Hello,

We are a start-up that spots wildfires for forest crews. We need an unmanned camera aircraft: an electric flying wing with a pusher propeller. Five must be with crews twelve weeks after the order. After that we expect to take 60 a year.

The crews work from clearings about 60 m across, ringed by 20 m trees, on stubble and stones, in wind up to 6 m/s. The aircraft must come down there and fly again the same day, camera unharmed. They already own a catapult. It takes aircraft up to 8 kg, pushes forward under the belly with up to 380 N, drops its arm at the end of the rail and lets go at 16 m/s.

In the air we need an hour at about 18 m/s, in 4 g gusts, light rain and 0 to 40 °C. Allow 900 W for propulsion. Our chargers serve 21.6 V lithium-ion packs. The span may be 2.8 m at most. Everything must travel in cases 1.6 m long, and two people should rig it with hand tools in 15 minutes. It needs a position lamp at each wing tip.

We supply the camera, a zoom block of 78 x 46 x 48 mm with a 35 mm lens barrel that makes it 99 mm long. It weighs 230 g, runs on 12 V and has two M3 threads 32 mm apart in its back. It must see from 10 degrees below the nose line to straight down, and to either side. It must hold the horizon level while the aircraft banks, follow at 120 degrees a second and send a live picture.

Each aircraft may cost us EUR 5,000 without the camera, with no more than EUR 8,000 of tooling in all. Our maker is a short-run workshop for printed, cut and machined parts. It does no laminating, and its printer is 380 mm deep.

Regards

The designer's answer:

**Down into a clearing**

The landing site shapes this aircraft more than the flight does. A glide over 20 m trees at a glide ratio of 10 needs 200 m of ground, and the clearing is 60 m. A net would have to be carried, rigged and hit. A parachute needs neither. Below the tree tops it takes 20 / 4.8 = 4.2 s, and a 6 m/s wind carries it 25 m in that time.

My budget was 6.4 kg, but adding up the pieces gives about 7.3 kg, so that is the mass I state and reckon with. A 1.7 m toroidal canopy has 2.27 m² and a drag coefficient near 2.2, so the 7.2 kg or so that hangs under it sinks at 4.8 m/s with 83 J. A crushable foam pad under the belly takes that up. At 0.25 MPa over roughly 8,800 mm² it pushes back with 2.2 kN, which stops the aircraft in 40 of its 65 mm at 31 g. A sprung skid would store the energy and throw the aircraft back up. The pad's face is tilted 10 degrees, because I expect the aircraft to hang that much nose high.

Opened at 19 m/s, the canopy pulls with ½ x 1.225 x 19² x 5.0 = 1.1 kN. The riser is hitched to a 5 mm pin in the fuselage's crown, and two 2 mm aluminium links lead from there to the wing joiner. If the links took everything, each would carry 550 N through (10 − 5.1) x 2 = 9.8 mm² at the pin hole, or 56 MPa.

The packed bag sits ahead of the joiner, under a lid that a servo unlatches. A sprung plate gives (13 + 2.7) / 2 x 0.062 = 0.49 J, enough to throw the 200 g bag out at just under 2 m/s. The motor is braked first, and the blades fold aft, clear of the riser and the ground. A 3.3 F capacitor keeps the latch and autopilot alive if the main supply fails: 0.7 A for 3 s costs it 0.64 V.

**A 2.5 m wing from a 380 mm printer**

A straight flying wing would put its elevons only about 0.2 m behind the centre of gravity. With the leading edge swept 29 degrees they sit near 0.39 m, so half the surface does the same work. The wing area is 0.71 m². At 8 kg and 16 m/s it needs a lift coefficient of 0.70, and the trimmed wing's maximum has yet to be worked out.

The wing can't travel in one piece, so each panel comes off 160 mm from the centreline. With fin and air probe it is about 1.36 m from corner to corner. A 4 g gust at 8 kg puts about 130 N on a panel, 0.48 m out, which is 62 N m at the joint. A bought carbon tube, 20 mm outside and 16 inside, has a section modulus of 464 mm³ and sees 134 MPa. A 6 mm pin behind it sets incidence. An aluminium tongue and one M5 screw a side, undone in the field, hold the panel on.

Printed panels would need at least three lengths each, and at 1.2 mm wall one panel's shell alone would weigh 0.54 x 0.0012 x 1,010 = 0.65 kg. Two vacuum-formed ASA skins of 0.8 mm weigh 0.46 kg. They also need just four simple moulds for the whole aircraft, though these aren't costed yet. Thin skins ripple, so I glue in 3 mm rigid foam webs, about one every tenth of the chord over the inner wing. Plywood ribs cross them, and the plywood spar web, in half-laps. The spar caps are bought carbon strip, 8 x 2 mm. Outboard of the joiner, along their sweep, they carry 41 / cos 28° = 46 N m over 45 mm of depth, about 64 MPa.

Forming asks for shallow, open shapes, and each skin is one. The detailed pieces are sintered in PA12: fuselage, root and tip ribs, elevons, fins. They need no tools, so five aircraft can start at once. The fuselage is two shells of 380 mm, bonded over dowels. Frames inside lead the catapult's push and the pad's force into the shells.

Each elevon turns on a 2 mm steel wire in brass bushes. At 20 m/s and full throw it asks for about 245 x 0.027 x 0.072 x 0.3 = 0.14 N m. The servo's linkage gives 0.6 N m continuously. The servo comes out through a cover under the wing. The fins plug in by a 60 x 10 mm tongue, because a fin's rear corner may strike the ground as the wing whips down.

**Keeping the horizon level**

A turret under the belly would be landed on, so the camera goes in the nose. Pan and tilt can't level the view ahead in a bank, so the first axis is roll and the second tilt. A slip ring makes the roll endless and carries the picture. Both axes are direct drives without gears, so there is no backlash.

The head weighs about 0.9 kg. Reaching 120 degrees a second in 0.1 s takes 0.9 x 0.05² x 21 = 0.05 N m, against 0.15 N m rated. The tilting ball needs less, and its motor gives 0.08. To follow something near the nose line the head has to roll almost six times as fast, for which its motor has 0.3 N m at peak. Landing is harder on the bearings. Some 274 N acts 110 mm ahead of the front roll bearing, and the bearings are 17 mm apart, so the front one takes 274 x 127 / 17 = 2.0 kN. Its static rating is about 2.6 kN. Rebound in the rubber mounts must still be added, and may call for wider bearing spacing. The shaft, collar and yoke arms are machined aluminium, because the bearing seats need it. For landing the ball tilts up until the hood covers the lens.

**Power, leads and putting it together**

The motor is a bought 500 rpm/V outrunner without gears. At 42 A it makes about 0.8 N m, and at 9,000 rpm that is 750 W on the shaft from 900 W. It turns a 316 mm folding propeller. The 16 Ah pack holds 346 Wh and lies under the rear hatch. Using 80 per cent of it leaves 276 W for an hour. Cruise at a lift-to-drag ratio of 10 and half the power lost in the drive takes 258 W, plus about 15 W of electronics.

All leads run inside, except the arming plug's pull loop. Each wing has a blind-mate plug, and the left one also a twin hose coupling for the air probe. Pulling the arming plug, on the left flank, cuts the motor.

The links, pin and power board go into the front shell before the two shells are bonded. The autopilot shelf, latch and parachute tub then go in through the parachute bay, and come out the same way. Motor and mount pass through the rear hatch. The head's roll unit and neck are built on the bench and held by four screws; the ball and hood follow on the aircraft. Then come the wings, and the propeller last.

**Against the brief**

- Span: met, 2.53 of 2.8 m over the lamps. Cases: met, 1.36 of 1.6 m.
- Mass under 8 kg: not shown until it is weighed, as the estimate of 7.3 kg leaves only 0.7. The formed skins and sintered shells put it over my budget. The pad is 65 mm deep to leave room for growth: at 8 kg it crushes by about 48 mm, more than I'd trust to a depth of 55.
- View: met, 7 to 100 degrees below the nose line, and to either side by rolling. Camera mounting and 12 V supply: met, by M3 screws 32 mm apart and the gimbal board.
- Level horizon: met looking ahead; missed to the side, where two axes leave the picture turned on edge. This stays open: either the head gets a third axis, or the buyer agrees to ground software that turns the picture back, which isn't in the model yet.
- Following at 120 degrees a second: to be tested. Sideways moves near the nose line ask the most. At 10 degrees below that line the roll axis has to turn at 120 / sin 10° = 690 degrees a second; set for 120, it would follow at only 120 x sin 10° = 21. The roll drive is therefore set for 700. Reaching that in 0.1 s takes 0.9 x 0.05² x 122 = 0.27 N m, which leaves little of the motor's 0.3 N m peak for friction, so inertia, speed and heat have to be tested.
- 21.6 V and 900 W: met at 42 A; a full pack, at 25.2 V, needs a throttle limit. Tip lamps: met. Live picture: wired for, to be tested.
- One hour: to be tested, and doubtful. The figures above leave 3 Wh, a climb of 75 m, and a cold pack holds less. It needs less drag or a bigger pack.
- Launch at 16 m/s: to be tested. I expect a stall near 13 m/s, but only if the trimmed wing reaches a lift coefficient of about 1.
- 4 g and the catapult's 380 N: joiner and caps have ample margin, at 134 and 64 MPa against 600 or more for unidirectional carbon, which the tube's order has to ask for, but the bonded shells are unproven. The battery tray, rear shell, rear hatch and parachute tub may pick up load meant for the joiner and links. The first airframe gets a proof load.
- Landing, hanging attitude and same-day flight: to be tested by drops. The buyer has to say whether the camera stands 31 g. The pad crushes, so a fresh one has to be bonded on before the next flight. Five spare pads come with each aircraft, backed with double-sided tape, so that no glue has to set in the clearing: the crew cuts the old pad off, wipes the skid dry and presses the new one on. At launch the tape holds only 0.084 x 52 = 4 N. Landing in wind asks far more of it: if the ground drags at the pad with half of its 2.2 kN, the tape sees 1,100 / 8,800 = 0.13 MPa in shear, so the drops have to test it too, drifting and on a wet skid.
- Rain and heat: to be tested. The camera's control chip may reach about 81 °C on a 40 °C day. Its limit has to be checked, and its cooling cover enlarged if need be.
- Rigging in 15 minutes: to be tested. Five aircraft in twelve weeks and 60 a year: open until printing hours and delivery times are known.
- Maker: has to confirm the printer's full 380 mm and a source for formed skins. Without laminating, the wing's glass nose tape must come ready cured.
- EUR 5,000 and EUR 8,000: not costed; quotes for pieces and moulds have to come in before release.

One more fault stays open. The centre of gravity lies about 12 per cent of the mean chord ahead of the neutral point, further forward than I'd like. The elevons then trim about 9 degrees up at 18 m/s, which costs drag. The wing has to move forward, or weight aft.

design.py (build123d, millimetres) builds the pieces and their assembly, and ends with product, the parts list, where each made piece names the folder of its shop programs. Its other words: bodies: what moves as one, the first standing still; joins: how the copies of a body hold; joints: a tree, each at 0 in the pose drawn; after: joints that move first; holds_by: the pair that keeps a setting, or hand, or load; stops: copies that meet at the end of a range; loops: pins that close a linkage; springs: their two ends; cables: drawn only; order: each copy with the way it comes from, and how far; show: about six seconds of the product at work; in_place: wound, tied or threaded where it sits; carries: the load of its use; yearly: how many are made in a year; spec: the ratings, loads, sizes and flows of such a product; turn: leaves its place by turning; drives: what moves each axis; tools: tool points with their payload; balances: it walks, flies, swims or balances. Part 1 of 4:

FILE: design.py
import math
from bisect import bisect
from functools import cache

from build123d import *


# Flying-wing camera aircraft. x points forward from the nose, y to the left wing, z up from the thrust line.
LIFT = 167.75  # thrust line above the floor
SIDES = (1, -1)  # left, right
SEAM, LEAD_IN = 0.3, 0.8  # gap round hatches and at the wing joints; chamfer at the mouth of a socket
INSERT_HOLE, M3_CLEAR, PILOT = 4, 3.4, 1.8  # for an M3 heat-set insert, an M3 screw, a 2.2 tapping screw

# Fuselage: x, half width, bottom, top, fullness
HULL = [(-200, 53, -102, 4, 2), (-229, 54, -101, 12, 2), (-264, 55, -99, 18, 2.1), (-334, 56, -96, 22, 2.1), (-474, 57, -90, 28, 2.2),
        (-590, 57, -81, 35, 2.4), (-704, 56.5, -69, 43, 2.4), (-764, 55, -62, 46, 2.3), (-804, 52, -56, 46, 2.3), (-834, 46, -48, 40, 2.3),
        (-864, 40, -39, 31, 2.2), (-894, 33, -30, 26, 2.2), (-924, 27, -25.5, 24.5, 2.1), (-960, 24.5, -24.5, 24.5, 2)]
NOSE_X, TAIL_X = HULL[0][0], HULL[-1][0]
SPLIT_X = -580  # bonded joint of the two shells, each as long as the printer is deep
WALL, END_WALL, FRAME, MAIN_FRAME, BLEND = 1.5, 2.5, 2, 3.5, 12
LATCH_FRAME_X, JOINER_FRAME_X, BOARD_FRAME_X = -335, -486, -544
SPLIT_DOWELS = [(y, -22) for y in (-75, 75)]
HATCH_X, HATCH_Z, LAND = (-590, -839), (10, 18), 5.5  # rear hatch: front and rear edge, height of its sides there
HATCH_SEAL = (3, 1.5, 1)  # foam strip on the land: width, thickness, and thickness with the hatch shut
LAND_DEPTH = 2 * WALL + HATCH_SEAL[2]  # the land's underside below the skin
HATCH_SCREW = (-831, 58)  # x, degrees up from the side
TRAY_SCREWS, TRAY_PAD = [(-704, -2), (-770, -2), (-836, -4)], 6
FIREWALL_X, FIREWALL_T, FIREWALL_R, FIREWALL_HUB, FIREWALL_ANGLES = -900, 6, 27, 16, (27, -2, -48)
FIREWALL_SLEEVE = (5, 3)  # brass, under each screw's head, so that the screw clamps metal on metal
RIM_THREAD = 6  # depth of the M3 threads in the edges of firewall and launch hook
AERIAL_X = -809
LID_X, LID_HALF, LID_RISE = (-331, -466), 72, 2.2  # parachute lid, a saddle over fuselage and stubs
BAY_X, BAY_HALF, BAY_SILL = (LATCH_FRAME_X - FRAME, -460), 46, -2  # opening under the lid
LID_HINGE, LID_CLEAR, LID_OPEN = (-470, 24.5), 85, 97  # x and z; degrees until the bag passes, and until the lid meets the crown and tips off
FORK_Y, FORK, FORK_MOUTH = 12, (7.6, 6), 3.2  # the lid's forks: place, diameter and width, opening
BAR, BAR_ANGLE = (4, 2), 112  # the bars that they turn on: diameter and flats; the forks are captive below 85 degrees
LATCH_Z, HOOK_X, HOOK_R, HOOK_T = -14, -349, (9.5, 14.5), 3
HORN_TOP, HORN_HOLES = 5, (6.5, 11)  # the latch servo's own horn and its M2 threads
CATCH, CATCH_PLAY, LANYARD_Z = (5, 8), 0.2, 19  # the post under the lid, and its play between two cheeks
RISER, BRIDLE_PIN, BRIDLE_PIN_D = (10, 1.5), (-557, 21.5), 5  # webbing; under the canopy, weight and the wing's drag balance about the pin at the landing attitude
BRIDLE_BOSS, BRIDLE_BEAM = 11.5, (7, 10)  # half width of the block under the crown that holds the well and both pins; thickness and sill of its cross beam
FAIRLEAD, FAIRLEAD_PIN = (BRIDLE_PIN[0] - 6.5, 30.7), (4, 16)  # a round steel edge behind the pin
GROOVE, WELL, BRIDLE_LINK = (10.6, 2), (5.6, 5.5), (28, 10, 2)  # riser's groove: width, depth; its well: half length, half width; links: eye, width, thickness
TAPE_X, TAPE_W = (-477, FAIRLEAD[0] - 8), 19  # tear-off tape over groove and well
SHELF_X, SHELF_HALF, SHELF_Z, PLY = (-279, -377), 35, -65, 3  # the shelf comes out through the parachute bay
AUTOPILOT_X, RADIO_X = -306, -308
SHELF_SCREWS = [(x, y) for x in (-371, -445) for y in (-28, 28)]  # the front pair holds the shelf as well as the tub
TUB_X, TUB_HALF, TUB_WALL, TUB_CORNER = (-361, -455), 45, 1.2, 8
EJECTOR_SKIRT, EJECTOR_PLAY, EJECTOR_PIN, STROKE = 10, 0.4, (3, 6), 62  # the plate that throws the parachute out
SPRING = (50, 1.6, 17)  # its spring: outside and wire diameter, fitted length
BACKUP, BACKUP_X, LEDGE_HALF = (30, 34, 13), -474, 20  # three 10 F capacitors
BATTERY, BATTERY_X, BATTERY_Z = (220, 70, 65), -710, -37  # 6S4P of 21700 cells
BATTERY_PAD, BATTERY_GAP = (50, 10, 5), 3.5  # foam ahead of the pack takes up its length
BATTERY_SOCKET_X = -777  # mouth of the XT60 on top of the pack
STRAP_X, STRAP_W = (-668, -742), 20
DECK_X, DECK_Z, DECK_HALF = (-826, -890), -20, 10  # the speed controller's place on the tray
CONTROLLER, PHASE_X = (58, 30, 14), -836  # the motor's plug stands on it, under the edge of the hatch
BOARD, BOARD_AT, BOARD_HOLES = (80, 66, 1.6), (-550, -31), (72, 58)  # upright, with its plugs and fuses toward the rear hatch
BOARD_PLUGS = {"battery": (-27, -15.5), "motor": (-27, 15.5), "throttle": (12, -28), "left wing": (0, 28), "right wing": (0, -28),
               "autopilot": (15, -8), "gimbal": (15, 28), "latch": (24, -28), "backup": (26, 28)}
LAUNCH_X, LAUNCH_Z, LAUNCH_PITCH, LAUNCH_T = -404, -94, 20, 6
ARMING_AT = (-668, 59, -12)  # on the left flank, above the wing's trailing edge
# Landing: 7.2 kg under the 1.7 m canopy sinks at 4.8 m/s, 83 J. The pad's foam yields at 0.25 MPa: 2.2 kN, 31 g, over 40 of its 65 mm; 48 mm at 8 kg
ATTITUDE = 10  # degrees nose high as it hangs under the canopy; the fins are then 50 mm above the pad's sole, and all else that is rigid is higher
PAD_AT, PAD, PAD_ENDS, PAD_ROUND = (-598, -90), (180, 65), (30, 22), 12  # x and z of its top; length, depth; radii of nose and tail
FLOOR_X, FLOOR_DEPTH = (-606, -651, -684), 14  # frames in the belly over the pad; the battery tray stands on the first two
SCOOP_X, SCOOP_ANGLE, SCOOP_D, SCOOP_WALL = (-598, -665), -38, 40, 1.2  # two ram inlets under the stubs, 1,250 mm2
OUTLET_X, OUTLET, OUTLET_ANGLES = -932, (38, 7), (-62, -90, -118)  # slots under the motor
DRAIN_X, DRAIN_D = (-329, -480, -775), 3
SENSOR_AT = (-400, 105, -37)  # pads in the stubs

# Wing sections: leading edge x and z, trailing edge x and z
JOINT_Y, TIP_Y = 160, 1240
ROOT = (-320, -21, -683, -24.5, 30, 22)
TIP = (-913, -14.5, -1097, -12.5, 18, 14)
FOIL = [(0, 0), (0, 0.5), (0.04, 1.59), (0.11, 0.96), (0.6, 0.75), (1, 0)]  # Bezier points: share of the chord, share of the height
EDGE, SKIN, BOND = 0.85, 0.8, 0.9  # half the trailing edge; skin; skin and glue line
PANEL_Y, TIP_END = (JOINT_Y + SEAM, 1235.5), 1242
ROOT_RIB_Y, TIP_RIB_Y = 185, 1216  # how far these two ribs reach under the skins
RIB_Y = (344, 512, 680, 846, 1040)
SPAR_U, SPAR_Y, CAP = 0.47, (187, 1214), (8, 2)  # place of the spar along the section, its ends; carbon cap
WEBS = [(0.61, 187, 845), (0.685, 187, 845), (0.745, 240, 845), (0.8, 187, 845), (0.853, 187, 845), (0.902, 187, 845), (0.951, 187, 845),
        (0.61, 908, 1214), (0.704, 908, 1170)]
LEAD_U, LEAD_HOLE = (0.716, 0.745), 9  # cable way through the inner ribs and the outer one
JOINER, JOINER_D, SLEEVE_D, JOINER_HALF = (-500, -20), 20, 22, 350
PIN, PIN_D, PIN_SLOT = (-630, -23), 6, (8.5, 6.15)  # incidence pin; its slot in the stub leaves the joiner alone to place the wing fore and aft
PLUG, PLUG_SIZE = (-530, -21), (18, 10, 12)  # wing connector
TONGUE_X, TONGUE_Z, TONGUE, WING_SCREW_Y = -444, -5, (16, 42, 6), (147, 173)
PROBE, PROBE_X = (177, -21), -272
COUPLING, COUPLING_SIZE = (-365, -18), (14, 6)  # joins the probe's two hoses as the left wing slides on
ELEVON_Y, HINGE_X, ELEVON_GAP, ELEVON_WALL, THROW = (854, 1233), (-868, -1031), 2.5, 1, 25
SHROUD, WEB_GAP, HINGE_LUGS = 5, 13.5, (16, 200, 380)  # skin edge and hinge web ahead of the hinge; lugs along it
HINGE_D, HINGE_LENGTH, HINGE_END, WIRE_LEG, WIRE_BEND = 2, 416, 422.5, 7, 3  # the hinge wire, whose bent end the fin keeps in
LUG, HARD_STOP, HORN_T = (6.4, 8), 28, 4.5  # a lug's height and width; degrees at which the elevon meets its lugs
BUSH, END_FLOAT = (3, 2.03, 8), 0.1  # brass hinge bushes, bonded in with the wire through them
ROD_Y, SERVO_AT, CRANK, HORN_AT = 894, (-805, -17), 12, (-890, 9)
ROD_END, NOTCH = 14, (-823, 8)  # length of a ball link; start and width of the rod's slot
FAIRING = [(-808, 0.6, 0.3), (-817, 2.8, 1.9), (-827, 4.6, 4.3), (-842, 5.2, 7.4), (-855, 5.2, 9.8)]  # x, half width, height
COVER_X, COVER_Y = (-784, -840), (855, 899)
COVER_SCREWS = [(x, y) for x in (-787.5, -836.5) for y in (861, 893)]
SERVO_LUGS = (-24.7, 10.7)
FIN = [(-914, -31), (-1066, 106), (-1101, 106), (-1101, -17)]
FIN_T, FIN_LEAN, FIN_SCREW, LAMP = 8, 3, (-958, 1227), (-1022, 6)
FIN_TONGUE = (-946, -1006, -18, -8)  # front, rear, bottom, top: wide, as the aircraft lands on the fin's rear corner
FIN_LEAD_X, FIN_SLOT, FIN_ROOT = -979, (24, 6), 4  # the lamp's lead, and its slot through the tongue; how far fin and rib are solid round the tongue's rear end

# Camera head
HEAD_Z, COLLAR_X, BALL_X, HOOD_R, HOOD_WALL = -49, -178, -72, 72, 1.5
RIM_X, RIM_SLANT, NECK_RIBS, NECK_RIB_W, NECK_BACK = -162, 0.31, 6, 14, 4
WINDOW_R, WINDOW_DOWN, TILT = 25.5, 7, (-35, 100)  # tilt in degrees below the fuselage's axis; fully up, the hood covers the whole lens for landing
STOP_D, STOP_R = 5, 27  # two pegs on the ball meet the left arm at the ends of the tilt
BALL_R, BALL_HALF, BALL_WALL, BALL_SPLIT = 66, 42, 1.6, 22
BALL_SCREWS = [(y, z) for y in (-36.5, 36.5) for z in (-32, 32)]
CAMERA, CAMERA_BACK, CAMERA_SCREWS = (78, 46, 48), -45, (-16, 16)
ARM_Y, ARM_BOSS, ARM_TAIL, ARM_SCREWS = 47, (42, 15), (66, 26, 4), [(-61, -8), (-61, 8)]
ARM_DOWELS, DOWEL, CHEEK = [(-50, -9), (-50, 9)], (3, 12), (7, 4)  # the dowels stand proud, to be drawn; the cheek's thickness at screws and dowels
ARM_SEAT, ARM_SHOULDER, ARM_POCKET = (19.02, 6), 17, (38.05, 7)  # H7 seat of a sealed 6800 bearing and its shim or spring; bore behind it; stator's pocket and its floor
GUSSET, GUSSET_GAP, GUSSET_END = 3, 4.5, (-50, 8)  # two brace each cheek to the neck's cone: thickness, room beside the arm for the driver, front end and height there
TIE_X, TIE_Z = (-76, -68), (5, 11)  # two ties behind the ball hold the cheeks together against the wave spring
NECK_COVER, COVER_SEAL, COVER_POST, COVER_LEADS = (78, 11, 1.5), (2, 1.3, 3), 30, [(17, 7), (-17, 7), (-17, -7)]  # width, corner, thickness; foam: free, fitted, width
GIMBAL_T, CHIP, GAP_PAD = 1.6, (22, 3), (3, 2.4)  # the gimbal board's thickness; its chip: side, height; the thermal pad on that, free and fitted
THIN_WALL = 1.2  # of the covers in the head
COLLAR_PCD, SHAFT_PCD, STUB_PCD, STUB_HOLE, BRACKET_R, GIMBAL_HOLES = 84, 36, 21, 2.9, 34, 30.5
COLLAR_WEB, NOSE_BORE, COLLAR_SEAL = (17.5, 20.5), 92, (102.4, 94.6, 3)  # the collar floats 1.5 clear of the shell, on soft rubber alone
SEAL_LAND = 1.3  # on which that foam ring is squeezed 27%
DAMPER, DAMPER_SLEEVE, DAMPER_HOLE = (10, 3.9), (4.5, 10), 7.5  # a grommet's flanges; the sleeve squeezes them 10%; the head nods at about 20 Hz
COLLAR_LEAD = (0, -36, 8)  # hole for the roll motor's lead: x, y, diameter
PROP_X, PROP_R = -994, 158
BLADE_HINGE, BLADE_FOLD, YOKE = 17, 90, (11, 8, 6)  # the blades fold aft when the motor stops; the hub's width, thickness and slot

# Turned pieces: outside and inside as (diameter, z)
COLLAR = ([(105, 0), (106, 0.5), (106, 20), (105, 20.5), (56, 20.5), (56, 33), (42, 33), (42, 55.5), (41, 56)],
          [(103, 0), (103, 17.5), (51, 17.5), (50.05, 18), (50.05, 30), (37.6, 30), (36.98, 30.3), (36.98, 54), (34, 54), (34, 56)])  # N7 seat for two 6805 bearings
ROLL_SHAFT = ([(42, -1), (43, -0.5), (43, 4), (31, 4), (31, 21), (28.6, 21), (28.6, 30), (25, 30), (25, 53), (23.4, 53), (23.4, 55.5), (25, 55.5), (25, 60.2), (23.4, 61), (22, 61), (22, 64.5), (21, 65)],
              [(19, -1), (19, 40), (5.1, 40), (5.1, 44), (16, 44), (16, 65)])  # both 6805 slide on, and the nut clamps them
OUTER_SPACER = ([(36.9, 0), (36.9, 10)], [(34, 0), (34, 10)])
INNER_SPACER = ([(28, 0), (28, 10)], [(25.1, 0), (25.1, 10)])
STUB = ([(11.2, -3), (11.8, -2.7), (11.8, 0), (28, 0), (28, 2.5), (12.6, 2.5), (12.6, 5), (10.01, 5), (10.01, 17.5), (9, 18)], [(6, -3), (6, 18)])  # m5 journal for a 6800 bearing
BEZEL = ([(45, 55), (45.8, 55.4), (45.8, 60.5), (52, 60.5), (52, 63.3), (50, 64.3)], [(42.6, 55), (42.6, 62.5), (38, 62.5), (38, 63.3), (40, 64.3)])
TAIL_RING = ([(42.5, -3), (43.3, -2.6), (43.3, 0), (48, 0), (49, 0.5), (49, 20)], [(41, -3), (41, 18), (38, 18), (38, 20)])
ADAPTER = ([(15, 0), (16, 0.5), (16, 32), (8, 32), (8, 52.2), (6.4, 53)], [(6, 0), (6, 18), (0, 19.8)])  # the motor's shaft bottoms in the bore
LAMP_CAP = ([(15.8, -3), (15.8, 0), (22, 0), (22, 12), (0, 12)], [(12, -3), (12, 8), (0, 8)])
TAIL_ROUND, LAMP_ROUND, KEY_HOLE = 2, 6, 5
MOTOR_L, MOTOR_PCD, ADAPTER_X, SET_SCREW_Z, ADAPTER_THREAD = 48, 25, -958, 9, 40.5
SET_SCREW_ANGLES = (0, 90)  # each set screw stands in a closed flat of the shaft


def hull_row(x):
    """Half width, bottom, top and fullness at x, on a curve that never overshoots the rows."""
    rows = HULL[::-1]
    rates = [[(v - u) / (b[0] - a[0]) for u, v in zip(a, b)] for a, b in zip(rows, rows[1:])]
    slopes = [rates[0], *([2 * p * q / (p + q) if p * q > 0 else 0 for p, q in zip(a, b)] for a, b in zip(rates, rates[1:])), rates[-1]]
    k = min(max(bisect([r[0] for r in rows], x) - 1, 0), len(rows) - 2)
    h = rows[k + 1][0] - rows[k][0]
    t = (x - rows[k][0]) / h
    return [(1 + 2 * t) * (1 - t) ** 2 * a + t * (1 - t) ** 2 * h * p + t * t * (3 - 2 * t) * b + t * t * (t - 1) * h * q
            for a, b, p, q in zip(rows[k], rows[k + 1], slopes[k], slopes[k + 1])][1:]


def hull_point(x, angle, inset=0):
    """The fuselage's surface, angle degrees up from its left side."""
    *sizes, n = hull_row(x)
    half, low, high = (v + way * inset * math.hypot(1, b - a) for v, way, a, b in zip(sizes, (-1, 1, -1), hull_row(x - 0.5), hull_row(x + 0.5)))
    c, s = math.cos(math.radians(angle)), math.sin(math.radians(angle))
    reach = (abs(c) ** n + abs(s) ** n) ** (-1 / n)
    return Vector(x, half * reach * c, (high + low) / 2 + (high - low) / 2 * reach * s)


def hull_seat(x, angle):
    """A screw's seat, spot-faced square to the fuselage."""
    normal = (hull_point(x, angle + 1) - hull_point(x, angle - 1)).cross(hull_point(x + 1, angle) - hull_point(x - 1, angle))
    return Plane(hull_point(x, angle), z_dir=normal).offset(-0.2)


@cache
def hull(inset=0):
    stations = [NOSE_X + 2 + (TAIL_X - NOSE_X - 4) * k / 24 for k in (0, 0.4, *range(1, 24), 23.6, 24)]
    return Solid.make_loft([Wire([Edge.make_spline([hull_point(x, k * 22.5 - 90, inset) for k in range(16)], periodic=True, parameters=list(range(17)))]) for x in stations])


def foil_point(y, u, face, inset=0):
    """The left wing's upper (face 1) or lower (-1) surface; u runs from 0 at the nose to 1 at the trailing edge."""
    def outer(y, u):
        nose_x, nose_z, tail_x, tail_z, above, below = (a + (b - a) * (y - JOINT_Y) / (TIP_Y - JOINT_Y) for a, b in zip(ROOT, TIP))
        s, f = (sum(math.comb(5, k) * u ** k * (1 - u) ** (5 - k) * p[i] for k, p in enumerate(FOIL)) for i in (0, 1))
        return Vector(nose_x + s * (tail_x - nose_x), y, nose_z + s * (tail_z - nose_z) + face * (f * (above if face > 0 else below) + s * EDGE))
    p = outer(y, u)
    normal = (outer(y + 1, u) - p).cross(outer(y, u + 1e-5) - outer(y, u - 1e-5)).normalized() * face
    return p - Vector(normal.X, 0, normal.Z) * inset / (normal.X ** 2 + normal.Z ** 2)


def foil_u(x, y):
    low, high = 0, 1
    for _ in range(22):
        u = (low + high) / 2
        low, high = (u, high) if foil_point(y, u, 1).X > x else (low, u)
    return u


def foil_z(x, y, face, inset=0):
    return foil_point(y, foil_u(x, y), face, inset).Z


def foil_middle(y, u):
    return (foil_point(y, u, 1) + foil_point(y, u, -1)) / 2


def foil_seat(x, y, face, inset=0):
    u = foil_u(x, y)
    p = foil_point(y, u, face, inset)
    return Plane(p, z_dir=(foil_point(y + 1, u, face, inset) - p).cross(foil_point(y, u + 0.001, face, inset) - p) * face)


def spline(points):
    return Edge.make_spline(points, parameters=list(range(len(points))))


def closed(points):
    return Wire([spline(points), Edge.make_line(points[-1], points[0])])


def foil_edge(y, face, inset=0):
    return spline([foil_point(y, k / 20, face, inset) for k in range(21)])


def foil_wire(y, inset=0, end=1):
    return closed([foil_point(y, end * abs(k) / 20, 1 if k >= 0 else -1, inset) for k in range(-20, 21)])


def wing(y0, y1, inset=0, end=1):
    """The left wing's body between two stations, or what lies inset under its surface, as far aft as end."""
    return Solid.make_loft([foil_wire(y, inset, end) for y in (y0, y1)], ruled=True)


def block(xs, ys, zs):
    return Solid.make_box(*(max(v) - min(v) for v in (xs, ys, zs)), Plane((min(xs), min(ys), min(zs))))


def peg(plane, d, z0, z1):
    return Solid.make_cylinder(d / 2, z1 - z0, plane.offset(z0))


def prism(points, way):
    return Solid.extrude(Face(Wire.make_polygon(points)), way)


def along_x(x, y, z, way=1):
    return Plane((x, y, z), x_dir=(0, 1, 0), z_dir=(way, 0, 0))


def along_y(x, y, z, way=1):
    return Plane((x, y, z), x_dir=(1, 0, 0), z_dir=(0, way, 0))


def upright(x, y, z, way=1):
    return Plane((x, y, z), x_dir=(1, 0, 0), z_dir=(0, 0, way))


def on_side(v, side):
    return Vector(v.X, side * v.Y, v.Z)


def sided(plane, side):
    return Plane(on_side(plane.origin, side), x_dir=on_side(plane.x_dir, side), z_dir=on_side(plane.z_dir, side))


def circle_of(pcd, count, start=0):
    return [(pcd / 2 * math.cos(a), pcd / 2 * math.sin(a)) for a in (math.radians(start + 360 * k / count) for k in range(count))]


def grid_of(width, height):
    return [(x * width / 2, y * height / 2) for x in (-1, 1) for y in (-1, 1)]


def half_section(outside, inside):
    return Face(Wire.make_polygon([(d / 2, 0, z) for d, z in outside + inside[::-1]]))


def socket(plane, width, height, depth, corner=0):
    """The room of a pocket with a lead-in; without a corner radius its ends are round."""
    with BuildSketch() as section:
        if corner:
            RectangleRounded(width, height, corner)
        else:
            SlotOverall(width, height)
    with BuildPart() as pocket:
        extrude(plane.offset(LEAD_IN) * section.sketch, depth - LEAD_IN)
        extrude(plane.offset(LEAD_IN) * section.sketch, -2 * LEAD_IN, taper=-45)
    return pocket.part


def hinge_point(y):
    x = HINGE_X[0] + (HINGE_X[1] - HINGE_X[0]) * (y - ELEVON_Y[0]) / (ELEVON_Y[1] - ELEVON_Y[0])
    return Vector(x, y, foil_middle(y, foil_u(x, y)).Z)


def spar_plane(u, ys):
    """The upright plane of a web: x runs out along the span, y up."""
    a, b = (foil_point(y, u, 1) for y in ys)
    way = Vector(b.X - a.X, b.Y - a.Y, 0).normalized()
    return Plane((a.X, a.Y, 0), x_dir=way, z_dir=way.cross(Vector(0, 0, 1)))


# Places worked out from the sizes
HINGE_WAY = (hinge_point(ELEVON_Y[1]) - hinge_point(ELEVON_Y[0])).normalized()
HINGE = Plane(hinge_point(ELEVON_Y[0]), x_dir=HINGE_WAY.cross(Vector(0, 0, 1)), z_dir=HINGE_WAY)  # x forward, y down, z outboard
CRANK_PIN, HORN_PIN = Vector(SERVO_AT[0], ROD_Y, SERVO_AT[1] + CRANK), Vector(HORN_AT[0], ROD_Y, HORN_AT[1])
ROD_WAY, ROD_LENGTH = (HORN_PIN - CRANK_PIN).normalized(), (HORN_PIN - CRANK_PIN).length - 2 * (ROD_END - 7)
SERVO = along_y(SERVO_AT[0], ROD_Y - 9, SERVO_AT[1])
SERVO_SEATS = [upright(SERVO_AT[0] + x, SERVO.origin.Y - 14.5, SERVO_AT[1] - 1, -1) for x in SERVO_LUGS]
COVER_SEATS = [foil_seat(x, y, -1, -0.6) for x, y in COVER_SCREWS]
LUG_BUSHES = [along - BUSH[2] / 2 for along in HINGE_LUGS]
ELEVON_BUSHES = [LUG_BUSHES[0] - BUSH[2] - END_FLOAT / 2, LUG_BUSHES[0] + BUSH[2] + END_FLOAT / 2, *(along + LUG[1] / 2 + 1 for along in HINGE_LUGS[1:])]
WING_SEATS = [upright(TONGUE_X, y, round(foil_z(TONGUE_X, y, 1) + 0.5, 1)) for y in WING_SCREW_Y]
FIN_SEAT = upright(*FIN_SCREW, FIN_TONGUE[2] - 3, -1)
FIN_LEAD = along_y(FIN_LEAD_X, TIP_RIB_Y, sum(FIN_TONGUE[2:]) / 2)
FIN_PLANE = Plane((0, TIP_END + 0.3, FIN[0][1]), x_dir=(1, 0, 0), z_dir=(0, -math.cos(math.radians(FIN_LEAN)), math.sin(math.radians(FIN_LEAN))))
LAMP_SEAT = Plane(FIN_PLANE.from_local_coords((LAMP[0], LAMP[1] - FIN[0][1], -FIN_T)), x_dir=(1, 0, 0), z_dir=-FIN_PLANE.z_dir)
TRAY_SEATS = [sided(hull_seat(*spot), side) for side in SIDES for spot in TRAY_SCREWS]
HATCH_SEATS = [sided(hull_seat(*HATCH_SCREW), side) for side in SIDES]
AERIAL_SEAT = hull_seat(AERIAL_X, 90)
FIREWALL_WAYS = [Vector(0, side * math.cos(math.radians(a)), math.sin(math.radians(a))) for side in SIDES for a in FIREWALL_ANGLES]
FIREWALL_SEATS = [Plane(Vector(FIREWALL_X - FIREWALL_T / 2, 0, 0) + way * (FIREWALL_R + FIREWALL_SLEEVE[1]), z_dir=way) for way in FIREWALL_WAYS]
ROLL = along_x(COLLAR_X, 0, HEAD_Z, -1)
BALL = Plane((BALL_X, 0, HEAD_Z)).rotated((0, WINDOW_DOWN, 0))
LATCH = along_x(HOOK_X + HORN_TOP, 0, LATCH_Z, -1)
LATCH_LUGS = (-8.2, 19.2)
LATCH_SEATS = [along_x(LATCH_FRAME_X - FRAME - 2, y, LATCH_Z, -1) for y in LATCH_LUGS]
CATCH_X = (HOOK_X - HOOK_T - 1, HOOK_X - HOOK_T - 1 - CATCH[0])
TUB = upright(sum(TUB_X) / 2, 0, SHELF_Z)
TUB_SIZE = (TUB_X[0] - TUB_X[1], 2 * TUB_HALF)
EJECTOR = TUB.offset(TUB_WALL + SPRING[2] + TUB_WALL)  # its top
EJECTOR_PINS = [along_x(x, 0, EJECTOR.origin.Z - EJECTOR_SKIRT + 3.5, way) for x, way in zip(TUB_X, (1, -1))]
POST_TOPS = [upright(x, y, SHELF_Z - PLY * (x > SHELF_X[1])) for x, y in SHELF_SCREWS]
LINK_Y = WELL[1] + WALL + 0.1
LAUNCH_SCREWS = [LAUNCH_X + k * LAUNCH_PITCH / 2 for k in (-1, 1)]
BOARD_PLANE = along_x(BOARD_AT[0], 0, BOARD_AT[1], -1)
BOARD_POSTS = [Plane(BOARD_PLANE.location * Pos(x, y, 0)) for x, y in grid_of(*BOARD_HOLES)]
ARMING = along_y(*ARMING_AT, -1)
PAD_PLANE = Plane((PAD_AT[0], 0, PAD_AT[1]), x_dir=(1, 0, 0), z_dir=(0, 0, -1)).rotated((0, ATTITUDE, 0))
DAMPER_GAP = (DAMPER_SLEEVE[1] - COLLAR_WEB[1] + COLLAR_WEB[0]) / 2
NOSE_SEAT = ROLL.offset(COLLAR_WEB[1] + DAMPER_GAP)
NECK_FLOOR = along_x(COLLAR_X + 1 + NECK_BACK, 0, HEAD_Z)
SET_SCREW_X = ADAPTER_X - SET_SCREW_Z
BATTERY_SOCKET = along_x(BATTERY_SOCKET_X - 2, 0, BATTERY_Z + BATTERY[2] + 4.2, -1)


# Wing panels: each piece is built for the left side, and mirrored for the right

def mirrored(piece):
    with BuildPart() as right:
        mirror(piece, about=Plane.XZ)
    return right.part


def shroud_x(y):
    return hinge_point(y).X + SHROUD / HINGE_WAY.Y


@cache
def elevon_bay():
    """What the skins leave free for the elevon, in plan."""
    y0, y1 = ELEVON_Y[0] - ELEVON_GAP, TIP_END + 10
    with BuildSketch() as bay:
        Polygon((shroud_x(y0), y0), (shroud_x(y1), y1), (-1200, y1), (-1200, y0), align=None)
        fillet(bay.vertices().sort_by(Axis.X)[-1], 3)
    return bay.sketch


@cache
def skin_openings(face):
    """The routed holes of a skin, in plan."""
    with BuildSketch() as openings:
        if face > 0:
            with Locations((TONGUE_X, WING_SCREW_Y[1])):
                Circle(6.5)
            with Locations((NOTCH[0] - 35, ROD_Y)):
                SlotOverall(70, NOTCH[1])
        else:
            with Locations((sum(COVER_X) / 2, sum(COVER_Y) / 2)):
                RectangleRounded(COVER_X[0] - COVER_X[1], COVER_Y[1] - COVER_Y[0], 4)
            with Locations((FIN_SCREW[0], FIN_SCREW[1] + 8)):
                SlotOverall(24, 8, rotation=90)
    return openings.sketch


@cache
def probe_notch():
    with BuildSketch() as notch:
        with Locations((foil_point(PROBE[0], 0, 1).X + 4, PROBE[0])):
            RectangleRounded(22, 12, 3)
    return notch.sketch


def skin(face, probe):
    sections = []
    for y in PANEL_Y:
        outer, inner = foil_edge(y, face), foil_edge(y, face, SKIN)
        sections.append(Wire([outer, Edge.make_line(outer @ 1, inner @ 1), inner, Edge.make_line(inner @ 0, outer @ 0)]))
    with BuildPart() as sheet:
        add(Solid.make_loft(sections, ruled=True))
        extrude(elevon_bay(), 60, both=True, mode=Mode.SUBTRACT)
        extrude(skin_openings(face), 60, both=True, mode=Mode.SUBTRACT)
        if probe:
            extrude(probe_notch(), 60, both=True, mode=Mode.SUBTRACT)
    return sheet.part


def make_left_upper_skin():
    return skin(1, True)


def make_left_lower_skin():
    return skin(-1, True)


def make_right_upper_skin():
    return mirrored(skin(1, False))


def make_right_lower_skin():
    return mirrored(skin(-1, False))


def joint_bosses(way):
    """Bosses behind the wing joint's face, outboard (way 1) or inboard (-1)."""
    ys = lambda depth: (JOINT_Y, JOINT_Y + way * depth)
    return [peg(along_y(JOINER[0], JOINT_Y, JOINER[1], way), SLEEVE_D + 4, 0, 24), peg(along_y(PIN[0], JOINT_Y, PIN[1], way), 12 - way, 0, 23),
            block((TONGUE_X - 11, TONGUE_X + 11), ys(24), (TONGUE_Z - TONGUE[2] - 3, 20)), block((PLUG[0] - 11, PLUG[0] + 11), ys(PLUG_SIZE[2] + FRAME), (PLUG[1] - 7, PLUG[1] + 7))]


def joint_holes(way):
    """Sleeve, incidence pin, tongue, screw and connector at the wing joint. In the stub, pin and tongue have a lead-in, and play fore and aft."""
    face = lambda x, z: along_y(x, JOINT_Y + way * SEAM, z, way)
    pin = peg(face(*PIN), PIN_D + 0.1, -1, 20.5) if way > 0 else socket(face(*PIN), *PIN_SLOT, 20.5)
    tongue = socket(face(TONGUE_X, TONGUE_Z - TONGUE[2] / 2 - 0.15), TONGUE[0] + (0.4 if way > 0 else 1.4), TONGUE[2] + 0.3, TONGUE[1] / 2 + 0.5, 0.2)
    plug = [face(*PLUG).location * block((-x, x), (-y, y), (-1, z)) for x, y, z in ((PLUG_SIZE[0] / 2 + 0.1, PLUG_SIZE[1] / 2 + 0.1, PLUG_SIZE[2] - SEAM), (7, 3.8, 16))]
    return [peg(face(*JOINER), SLEEVE_D + 0.2, -1, 30), pin, tongue, peg(WING_SEATS[way > 0], 5.5 if way > 0 else 6, -22, 1), *plug]


def coupling_seat(way):
    """The boss for one half of the hose coupling, and its pocket, which has a shoulder."""
    face, (d, depth) = along_y(COUPLING[0], JOINT_Y, COUPLING[1], way), COUPLING_SIZE
    return peg(face, d + 3.5, 1, depth + 1.2), [peg(face, d + 0.2, -1, depth), peg(face, d - 3, 0, depth + 2)]


def root_rib(probe):
    nose = along_x(foil_point(PROBE[0], 0, 1).X, *PROBE)
    tab = spar_plane(SPAR_U, SPAR_Y).location * block((-32, 35), (-60, 20), (-PLY / 2 - 0.1, -PLY / 2 - 4))
    boss, seat = coupling_seat(1)
    with BuildPart() as pocket:
        add(wing(PANEL_Y[0] + END_WALL, ROOT_RIB_Y + 1, BOND + 1.2, 0.96))
        add([*joint_bosses(1), tab, peg(nose, 13, -15, 5), *[boss] * probe], mode=Mode.SUBTRACT)
    with BuildPart() as lap:  # glued to the spar's web, it takes the panel's shear into the rib
        add(tab)
        add(wing(ROOT_RIB_Y - 2, ROOT_RIB_Y + 50, BOND + CAP[1] + 0.4, 0.93), mode=Mode.INTERSECT)
    with BuildPart() as rib:
        add(wing(PANEL_Y[0], ROOT_RIB_Y, BOND, 0.985))
        add(pocket.part, mode=Mode.SUBTRACT)
        add([peg(WING_SEATS[1], 12, -4, 0), lap.part])
        add(joint_holes(1), mode=Mode.SUBTRACT)
        with Locations(along_y(-410, JOINT_Y, COUPLING[1])):
            Hole(13, MAIN_FRAME + 1)
        if probe:
            add([peg(nose, 8.2, -16, 5), peg(nose, 11.4, -4.3, 8), *seat], mode=Mode.SUBTRACT)
    return rib.part


def make_left_root_rib():
    return root_rib(True)


def make_right_root_rib():
    return mirrored(root_rib(False))


def cap_z(y, face):
    """Height of a spar cap's inner face."""
    return foil_point(y, SPAR_U, face, BOND + CAP[1]).Z


def half_lap(u):
    """Width of the slots in which a rib and a swept web cross."""
    way = spar_plane(u, SPAR_Y).x_dir
    return round(PLY * (1 - way.X) / way.Y + 0.25, 1)


def rib_sketch(y):
    """A plywood rib in its flat: x as in the aircraft, y up."""
    mid, outer = y + PLY / 2, y > ELEVON_Y[0]
    end = foil_u(hinge_point(y).X + 24, y) if outer else 0.975
    edge = [foil_point(y + PLY * (end * abs(k) / 20 < SPAR_U), end * abs(k) / 20, 1 if k >= 0 else -1, BOND + 0.05) for k in range(-20, 21)]
    spar, lead = foil_middle(mid, SPAR_U), foil_middle(mid, LEAD_U[outer])
    with BuildSketch() as rib:
        add(Face(closed([Vector(p.X, p.Z) for p in edge])))
        with Locations((edge[20].X + 1, edge[20].Z)):
            Rectangle(9, 60, mode=Mode.SUBTRACT)  # room for the nose tape
        for face, offset in ((1, 4.9), (-1, -4.9)):
            with Locations((spar.X, cap_z(mid, face) + offset)):
                Rectangle(11.2, 10, mode=Mode.SUBTRACT)
        for u in [SPAR_U, *(u for u, y0, y1 in WEBS if y0 < y < y1)]:
            with Locations((foil_middle(mid, u).X, foil_middle(mid, u).Z)):
                Rectangle(half_lap(u), 40, align=(Align.CENTER, Align.MAX), mode=Mode.SUBTRACT)
        with Locations((lead.X, lead.Z)):
            Circle(LEAD_HOLE / 2, mode=Mode.SUBTRACT)
        if y < JOINER_HALF:
            with Locations(JOINER):
                Circle(SLEEVE_D / 2 + 0.1, mode=Mode.SUBTRACT)
        nose = foil_middle(mid, 0.33)
        with Locations((nose.X, nose.Z)):
            Circle(round((nose.X - spar.X) / 3), mode=Mode.SUBTRACT)
    return rib.sketch


def rib(y):
    with BuildPart() as plate:
        extrude(rib_sketch(y), PLY, dir=(0, 0, 1))
    return plate.part


def make_rib_a():
    return rib(RIB_Y[0])


def make_rib_b():
    return rib(RIB_Y[1])


def make_rib_c():
    return rib(RIB_Y[2])


def make_rib_d():
    return rib(RIB_Y[3])


def make_rib_e():
    return rib(RIB_Y[4])


def web(u, ys, inset):
    """A web along the span, slotted from above for the ribs that cross it, and pierced where the joiner's sleeve does."""
    plane = spar_plane(u, ys)
    flat = lambda p: ((p.Y - ys[0]) / plane.x_dir.Y, p.Z)
    crossing = (JOINER[0] - plane.origin.X) / plane.x_dir.X
    with BuildPart() as plate:
        with BuildSketch():
            Polygon(*(flat(foil_point(y, u, face, inset)) for y, face in ((ys[0], -1), (ys[1], -1), (ys[1], 1), (ys[0], 1))), align=None)
            with Locations(*(flat(foil_middle(y + PLY / 2, u) - Vector(0, 0, 0.1)) for y in RIB_Y if ys[0] < y < ys[1])):
                Rectangle(half_lap(u), 40, align=(Align.CENTER, Align.MIN), mode=Mode.SUBTRACT)
            if 0 < crossing * plane.x_dir.Y < JOINER_HALF - ys[0]:
                with Locations((crossing, JOINER[1])):
                    SlotOverall((SLEEVE_D + PLY) / -plane.x_dir.X + 1, SLEEVE_D + 0.6, mode=Mode.SUBTRACT)
        extrude(amount=PLY)
    return plate.part


def make_spar_web():
    return web(SPAR_U, SPAR_Y, BOND + CAP[1] + 0.05)


def foam_web(k):
    u, *ys = WEBS[k]
    return web(u, ys, BOND + 0.2 * u)  # further aft, the square edge meets a steeper skin


def make_web_a():
    return foam_web(0)


def make_web_b():
    return foam_web(1)


def make_web_c():
    return foam_web(2)


def make_web_d():
    return foam_web(3)


def make_web_e():
    return foam_web(4)


def make_web_f():
    return foam_web(5)


def make_web_g():
    return foam_web(6)


def make_web_h():
    return foam_web(7)


def make_web_i():
    return foam_web(8)


def cap_plane(face, side):
    a, b = (on_side(Vector(foil_point(y, SPAR_U, 1).X, y, cap_z(y, face) + face * CAP[1] / 2), side) for y in SPAR_Y)
    return Plane((a + b) / 2, x_dir=(b - a).cross(Vector(0, 0, 1)), z_dir=b - a)


def make_spar_cap():
    with BuildPart() as cap:
        Box(*CAP, 1158)
    return cap.part


@cache
def nose_tape():
    """Glass tape behind the seam of the two skins, which closes the wing's nose."""
    sections = []
    for y in SPAR_Y:
        outer, inner = (spline([foil_point(y, 0.02 * abs(k), 1 if k >= 0 else -1, inset) for k in range(-6, 7)]) for inset in (BOND, BOND + 0.3))
        sections.append(Wire([outer, Edge.make_line(outer @ 1, inner @ 1), inner, Edge.make_line(inner @ 0, outer @ 0)]))
    with BuildPart() as tape:
        add(Solid.make_loft(sections, ruled=True))
    return tape.part


def ahead_of_hinge(near, far):
    """A slab parallel to the elevon's hinge."""
    return HINGE.location * block((near, far), (-40, 40), (-60, 480))


@cache
def make_left_hinge_web():
    ys = (ELEVON_Y[0] - ELEVON_GAP + 0.2, TIP_RIB_Y - 0.2)
    with BuildPart() as channel:
        add(wing(ys[0] - 1, ys[1] + 1, BOND + 2, 0.92))
        add(ahead_of_hinge(WEB_GAP + FRAME, 30), mode=Mode.INTERSECT)
    with BuildPart() as strip:
        add(wing(*ys, BOND, 0.98))
        add(ahead_of_hinge(WEB_GAP, WEB_GAP + 7), mode=Mode.INTERSECT)
        add(channel.part, mode=Mode.SUBTRACT)
        for along in HINGE_LUGS:
            with BuildSketch(HINGE.offset(along)):
                Rectangle(WEB_GAP + 1, LUG[0], align=(Align.MIN, Align.CENTER))
                Circle(LUG[0] / 2)
                with Locations((WEB_GAP + 0.5, 0)):
                    Rectangle(2, LUG[0] + 2)
                Circle(BUSH[0] / 2 + 0.05, mode=Mode.SUBTRACT)
            extrude(amount=LUG[1] / 2, both=True)
        add(block((hinge_point(ROD_Y).X, SERVO_AT[0]), (ROD_Y - 3.5, ROD_Y + 3.5), (-7, 10)), mode=Mode.SUBTRACT)  # way for the push rod
    return strip.part


def make_right_hinge_web():
    return mirrored(make_left_hinge_web())


def elevon_wire(y, inset, end):
    """The elevon's section: the wing's tail behind a nose that is round about the hinge."""
    centre = hinge_point(y)
    u = foil_u(centre.X - 2, y)
    radius = (foil_point(y, u, 1).Z - foil_point(y, u, -1).Z) / 2 - inset
    tails = [[foil_point(y, u + (end - u) * (k / 7) ** 2, face, inset) for k in range(1, 8)] for face in (1, -1)]
    nose = [centre + Vector(radius * math.cos(a) / HINGE_WAY.Y, 0, radius * math.sin(a)) for a in (math.radians(90 - 22.5 * k) for k in range(9))]
    points = tails[0][::-1] + nose + tails[1]
    steps = [0, 13, 24, 33, 40, 45, 48, *(49.8 + 2.2 * k for k in range(9)), 69.2, 72.2, 77.2, 84.2, 93.2, 104.2, 117.2]
    return Wire([Edge.make_spline(points, parameters=steps), Edge.make_line(points[-1], points[0])])

@cache
def make_left_elevon():
    with BuildPart() as hollow:
        add(Solid.make_loft([elevon_wire(y, ELEVON_WALL, 0.97) for y in (ELEVON_Y[0] + ELEVON_WALL, ELEVON_Y[1] - ELEVON_WALL)], ruled=True))
        for along in HINGE_LUGS:
            add([HINGE.location * block((-7, 15), (-15, 15), (along - 6.5, along + 6.5)), peg(HINGE, 6, along - 14, along + 14.5)], mode=Mode.SUBTRACT)
        for y in (ROD_Y - 3.5 - HORN_T / 2, 1000, 1115):
            add(block((hinge_point(y).X - 6, -1200), (y - 0.5, y + 0.5), (-40, 20)), mode=Mode.SUBTRACT)
    with BuildPart() as elevon:
        add(Solid.make_loft([elevon_wire(y, 0, 1) for y in ELEVON_Y], ruled=True))
        add(hollow.part, mode=Mode.SUBTRACT)
        with BuildSketch(Plane.XZ.offset(3.5 - ROD_Y)):  # the horn beside the rod's end
            with Locations(HORN_AT):
                Circle(3.2)
            Polygon((HORN_AT[0] + 3.2, HORN_AT[1]), (HORN_AT[0] - 3.2, HORN_AT[1]), *((x, foil_z(x, ROD_Y - 5, 1, 0.6)) for x in (HORN_AT[0] - 9, HORN_AT[0] + 4.5)), align=None)
            with Locations(HORN_AT):
                Circle(1.1, mode=Mode.SUBTRACT)
        extrude(amount=HORN_T)
        for along in HINGE_LUGS:
            with BuildSketch(HINGE.offset(along)):
                Circle(LUG[0] / 2 + 0.5)
                with Locations(*(Rot(0, 0, angle) for angle in (-HARD_STOP, 0, HARD_STOP))):
                    Rectangle(16, LUG[0], align=(Align.MIN, Align.CENTER))
            extrude(amount=LUG[1] / 2 + (0.3 if along == HINGE_LUGS[0] else 1), both=True, mode=Mode.SUBTRACT)  # the inner lug alone locates
        add([peg(HINGE, HINGE_D + 0.5, 4, 430), *(peg(HINGE, BUSH[0] + 0.1, along - 0.4, along + BUSH[2] + 0.4) for along in ELEVON_BUSHES)], mode=Mode.SUBTRACT)
        with Locations(*(along_y(hinge_point(y).X - 18, y, hinge_point(y).Z + 1) for y in ELEVON_Y)):
            Hole(3.5, 2)  # powder outlets
    return elevon.part


def make_right_elevon():
    return mirrored(make_left_elevon())


def make_hinge_wire():
    with BuildPart() as wire:
        with BuildLine(Plane.YZ):
            FilletPolyline((0, 0), (0, HINGE_LENGTH), (-WIRE_LEG, HINGE_LENGTH), radius=WIRE_BEND)
        with BuildSketch():
            Circle(HINGE_D / 2)
        sweep()
    return wire.part


@cache
def make_left_tip_rib():
    x0, x1, z0, z1 = FIN_TONGUE
    with BuildPart() as pocket:
        add(wing(TIP_RIB_Y - 1, TIP_END - FRAME, BOND + 1.2, 0.95))
        add(ahead_of_hinge(WEB_GAP + 1.2, 300), mode=Mode.INTERSECT)
        add(block((x0 + 2, x1 - 2), (TIP_RIB_Y + 2, TIP_END), (z0 - 3, z1 + 2)), mode=Mode.SUBTRACT)
        add(block((x1 + FIN_ROOT, HINGE_X[1]), (TIP_RIB_Y + 2, TIP_END), (z0 - 10, z1 + 10)), mode=Mode.SUBTRACT)  # solid from flange to flange behind the socket
        add(peg(FIN_SEAT, 10, -1, 15), mode=Mode.SUBTRACT)
    with BuildPart() as flange:
        add(wing(TIP_RIB_Y, PANEL_Y[1] + 1, BOND, 0.98))
        add(ahead_of_hinge(WEB_GAP, 300), mode=Mode.INTERSECT)
    with BuildPart() as rib:
        add(Solid.make_loft([foil_wire(y, inset, end) for y, inset, end in ((PANEL_Y[1] + 0.1, 0, 1), (TIP_END - 3, 0, 1), (TIP_END - 1, 0.6, 0.99), (TIP_END, 1.8, 0.965))], ruled=True))
        add(flange.part)
        add(pocket.part, mode=Mode.SUBTRACT)
        add(block((x0 + 0.2, x1 - 0.2), (TIP_RIB_Y + 3.5, TIP_END + 1), (z0, z1 + 0.3)), mode=Mode.SUBTRACT)
        add([peg(FIN_SEAT, 3.2, -4, 1), peg(FIN_SEAT, 6.5, 0, 15), peg(FIN_LEAD, FIN_SLOT[1], 0, 6)], mode=Mode.SUBTRACT)
        leg = Plane(HINGE.offset(HINGE_END).origin, z_dir=-HINGE.y_dir)  # the hinge wire is drawn out here, once the fin is off
        add([peg(HINGE, 6, HINGE_END - 10, HINGE_END + 5), peg(leg, HINGE_D + 0.3, 0, 12), peg(Plane(leg.origin + HINGE_WAY, z_dir=leg.z_dir), HINGE_D + 0.6, 0, 12)], mode=Mode.SUBTRACT)
    return rib.part


def make_right_tip_rib():
    return mirrored(make_left_tip_rib())


@cache
def make_left_fin():
    x0, x1, z0, z1 = FIN_TONGUE
    front, rear = (FIN_LEAD_X + way * FIN_SLOT[0] / 2 for way in (1, -1))
    with BuildSketch(FIN_PLANE) as outline:
        Polygon(*((x, z - FIN[0][1]) for x, z in FIN), align=None)
        fillet(outline.vertices(), 6)
    with BuildPart() as hollow:
        with BuildSketch(FIN_PLANE.offset(-1)):
            add(outline.sketch_local)
            offset(amount=-3)
        extrude(amount=2 - FIN_T)
        add([peg(LAMP_SEAT, 20, -3, 1), block((front + 1, FIN[0][0]), (TIP_END, TIP_END + 20), (-40, 40)),
             block((x1 - FIN_ROOT, rear - 1), (TIP_END, TIP_END + 20), (-40, z1 + FIN_ROOT))], mode=Mode.SUBTRACT)  # solid round both ends of the tongue
        add([peg(LAMP_SEAT.shift_origin(LAMP_SEAT.from_local_coords(spot)), 4, -FIN_T, 0) for spot in ((-45, 0), (-25, -35), (-55, -60), (25, -15))], mode=Mode.SUBTRACT)
    with BuildPart() as fin:
        extrude(outline.sketch, -FIN_T)
        fillet([edge for face in fin.faces().filter_by(FIN_PLANE) for edge in face.edges()], 3)
        add(block((x0, x1), (TIP_RIB_Y + 4, TIP_END + 2), (z0, z1)))
        add(hollow.part, mode=Mode.SUBTRACT)
        add([peg(LAMP_SEAT, 16, -4, 1), peg(FIN_SEAT, 2.3, -12, 0)], mode=Mode.SUBTRACT)
        with BuildSketch(FIN_LEAD):
            SlotOverall(*FIN_SLOT)
        extrude(amount=30, mode=Mode.SUBTRACT)
    return fin.part


def make_right_fin():
    return mirrored(make_left_fin())


def make_lamp_cap():
    with BuildPart() as cap:
        revolve(half_section(*LAMP_CAP), Axis.Z)
        fillet(cap.edges().group_by(Axis.Z)[-1].sort_by(SortBy.LENGTH)[-1], LAMP_ROUND)
    return cap.part


@cache
def make_left_fairing():
    def body(wall, rows):
        arches = []
        for x, half, high in rows:
            z = foil_z(x, ROD_Y, 1)
            arches.append(closed([Vector(x, ROD_Y + (half - wall) * w, z - 3 - wall + (high + 3) * h) for w, h in ((-1, 0), (-1, 0.4), (-0.88, 0.8), (0, 1), (0.88, 0.8), (1, 0.4), (1, 0))]))
        return Solid.make_loft(arches, ruled=True)
    with BuildPart() as fairing:
        add(body(0, FAIRING))
        add(body(0.9, FAIRING[2:-1] + [(FAIRING[-1][0] - 1, *FAIRING[-1][1:])]), mode=Mode.SUBTRACT)
        add(wing(ROD_Y - 20, ROD_Y + 20, -0.05), mode=Mode.SUBTRACT)
    return fairing.part


def make_right_fairing():
    return mirrored(make_left_fairing())


@cache
def make_left_servo_frame():
    with BuildPart() as frame:
        with BuildSketch(Plane.XY.offset(SERVO_AT[1] - 5)):
            with Locations((sum(COVER_X) / 2, sum(COVER_Y) / 2 + 0.5)):
                RectangleRounded(COVER_X[0] - COVER_X[1] + 8, COVER_Y[1] - COVER_Y[0] + 7, 5)
            with Locations((sum(COVER_X) / 2, sum(COVER_Y) / 2)):
                RectangleRounded(COVER_X[0] - COVER_X[1] - 13, COVER_Y[1] - COVER_Y[0] - 1, 1, mode=Mode.SUBTRACT)
        extrude(amount=-20)
        for seat, way in zip(SERVO_SEATS, (-1, 1)):  # two pillars between the skins carry the servo, which goes in and comes out through the cover's opening
            x, y, z = seat.origin
            add([block((x - 2.1 * way, x + 6.5 * way), (y - 4, y + 4), (z + 2, 10)), block((x + 3.8 * way, x + 6.5 * way), (y - 4, y + 4), (z - 8, z + 2))])
        add(wing(COVER_Y[0] - 20, COVER_Y[1] + 20, BOND, 0.98), mode=Mode.INTERSECT)
        add([peg(seat, PILOT, -12, 0) for seat in COVER_SEATS] + [peg(seat, PILOT, -8, 0) for seat in SERVO_SEATS], mode=Mode.SUBTRACT)
    return frame.part


def make_right_servo_frame():
    return mirrored(make_left_servo_frame())


@cache
def make_left_servo_cover():
    ys = (COVER_Y[0] - 20, COVER_Y[1] + 20)
    with BuildPart() as cover:
        with BuildSketch(Plane.XY.offset(SERVO_AT[1])):
            with Locations((sum(COVER_X) / 2, sum(COVER_Y) / 2)):
                RectangleRounded(COVER_X[0] - COVER_X[1] - 1, COVER_Y[1] - COVER_Y[0] - 1, 4)
        extrude(amount=-25)
        add(wing(*ys, BOND, 0.98), mode=Mode.SUBTRACT)
        add(wing(*ys, -0.6), mode=Mode.INTERSECT)
        add([peg(seat, 2.5, -3, 1) for seat in COVER_SEATS], mode=Mode.SUBTRACT)
    return cover.part


def make_right_servo_cover():
    return mirrored(make_left_servo_cover())


def make_push_rod():
    with BuildPart() as rod:
        Cylinder(1, ROD_LENGTH, align=(Align.CENTER, Align.CENTER, Align.MIN))
    return rod.part


def make_wing_tongue():
    with BuildPart() as tongue:
        with BuildSketch():
            RectangleRounded(*TONGUE[:2], 4)
            with Locations(*((0, y - JOINT_Y) for y in WING_SCREW_Y)):
                Circle(2.5, mode=Mode.SUBTRACT)
        extrude(amount=TONGUE[2])
    return tongue.part


# Fuselage

def onto_hull(p, inset=0):
    half, low, high, _ = hull_row(p.X)
    return hull_point(p.X, math.degrees(math.atan2((2 * p.Z - high - low) / (high - low), p.Y / half)), inset)


def blend_line(u, face):
    """Points along the stub, from the wing joint through the blend into the fuselage."""
    low, high = 20, 70
    for _ in range(14):
        y = (low + high) / 2
        corner = foil_point(y, u, face)
        low, high = (y, high) if corner.Y < onto_hull(corner).Y else (low, y)
    size = BLEND * (1 - 0.5 * u ** 4)
    start, end = foil_point(y + size, u, face), onto_hull(corner + (foil_point(y, u, face, -1) - corner).normalized() * size, 0.35)
    curve = [start * (1 - t) ** 2 + corner * 2 * t * (1 - t) + end * t * t for t in (0, 0.25, 0.5, 0.75, 1)]
    return [foil_point(JOINT_Y - SEAM, u, face), *curve, Vector(end.X, 5, -22 + (end.Z + 22) * 0.5)]


@cache
def airframe():
    """The fuselage's outer body, blended into both wing stubs."""
    edges = [spline(points) for points in zip(*(blend_line(0.998 * abs(k) / 20, 1 if k >= 0 else -1) for k in range(-20, 21)))]
    wires = [Wire([e, Edge.make_spline([e @ 1, e @ 0], [e % 1, e % 0])]) for e in edges]
    skins = [Shell.make_loft(wires[:2], ruled=True), Shell.make_loft(wires[1:-1]), Shell.make_loft(wires[-2:], ruled=True)]
    stub = Solid(Shell([Face(wires[0]), Face(wires[-1]), *(face for shell in skins for face in shell.faces())])).fix()
    with BuildPart() as body:
        add([hull(), *both([stub])])
    return body.part


def both(solids):
    return [*solids, *(s.mirror(Plane.XZ) for s in solids)]


def stub_room():
    return wing(25, JOINT_Y - SEAM - END_WALL, WALL, 0.965)


def between(x0, x1):
    return block((x0, x1), (-200, 200), (-150, 100))


def split_holes():
    """The passage and the dowel holes through the two shells' end frames."""
    return [hull(4.5) & block((SPLIT_X + 4, SPLIT_X - 4), (-60, 60), (-100, 14)), *(peg(along_x(SPLIT_X, y, z), 4.1, -8.5, 8.5) for y, z in SPLIT_DOWELS),
            *(peg(along_x(SPLIT_X, y, -23), 9, -4, 4) for y in (-120, 120))]


def split_bosses():
    return [peg(along_x(SPLIT_X, y, z), 8, -10, 10) for y, z in SPLIT_DOWELS]


def frame_plate(x, half, notch=False):
    """A ring frame with a window, whose sill carries the shelf or the backup capacitor; the radio slides through the notch."""
    with BuildPart() as frame:
        with BuildSketch(Plane.YZ.offset(x)):
            Rectangle(2 * half, 260)
            with Locations((0, SHELF_Z - PLY)):
                RectangleRounded(2 * SHELF_HALF + 14, 36, 4, align=(Align.CENTER, Align.MIN), mode=Mode.SUBTRACT)
                if notch:
                    RectangleRounded(36, 34, 5, mode=Mode.SUBTRACT)
            with Locations(*((y, -14) for y in (-34, 34)), *((y, -20) for y in (-130, -100, -70, 70, 100, 130))):
                Circle(9, mode=Mode.SUBTRACT)
        extrude(amount=-FRAME)
    return frame.part


def board_frame():
    """A frame over the landing pad, whose two uprights carry the power board."""
    with BuildPart() as frame:
        with BuildSketch(Plane.YZ.offset(BOARD_FRAME_X)):
            Rectangle(BOARD[0] + 2, 260)
            with Locations((0, SHELF_Z - 5)):
                RectangleRounded(BOARD[0] - 18, 200, 8, align=(Align.CENTER, Align.MIN), mode=Mode.SUBTRACT)
        extrude(amount=-FRAME)
        add([peg(post, 7.5, -8, 0) for post in BOARD_POSTS])
    return frame.part


def bridle_boss():
    """It spans from the shell's end frame to a beam across the top of the board's frame."""
    thickness, sill = BRIDLE_BEAM
    return [block((BOARD_FRAME_X, SPLIT_X), (-BRIDLE_BOSS, BRIDLE_BOSS), (BRIDLE_PIN[1] - WELL[0] - WALL, 45)),
            block((BOARD_FRAME_X + thickness / 2, BOARD_FRAME_X - thickness / 2), (-50, 50), (sill, 45))]


def bridle_holes():
    """The well, open only upward; a slot for each link; the pin's blind hole, which is filled with glue behind it; the fairlead's bed."""
    (x, z), (length, half), (_, width, thickness), (fx, fz) = BRIDLE_PIN, WELL, BRIDLE_LINK, FAIRLEAD
    bed, reach = FAIRLEAD_PIN[0] + 0.1, FAIRLEAD_PIN[1] / 2 + 0.1
    top, low, slope = z + width / 2 + 0.2, BRIDLE_BEAM[1] - 1, (JOINER[0] - x) / (z - JOINER[1])
    slot = prism([(u, LINK_Y - 0.1, v) for u, v in ((x - width, low), (x - width, top), (x + 2, top), (x + 2 + (top - low) * slope, low))], (0, thickness + 0.3, 0))
    return [block((x - length, x + length), (-half, half), (z - length, 45)), *both([slot]), peg(along_y(x, 0, z), BRIDLE_PIN_D + 0.1, -10.1, BRIDLE_BOSS),
            peg(along_y(fx, 0, fz), bed, -reach, reach), block((fx + bed / 2, fx - bed / 2), (-reach, reach), (fz, 45))]


def drains(xs):
    return [peg(Plane(hull_point(x, -90)), DRAIN_D, -1, 3) for x in xs]


def crown_strip(width, depth, end):
    """A strip along the fuselage's crown, from the parachute bay aft."""
    xs = (BAY_X[1] + 1, end)
    return prism([*((x, -width / 2, hull_point(x, 90).Z - depth) for x in xs), *((x, -width / 2, 45) for x in xs[::-1])], (0, width, 0))
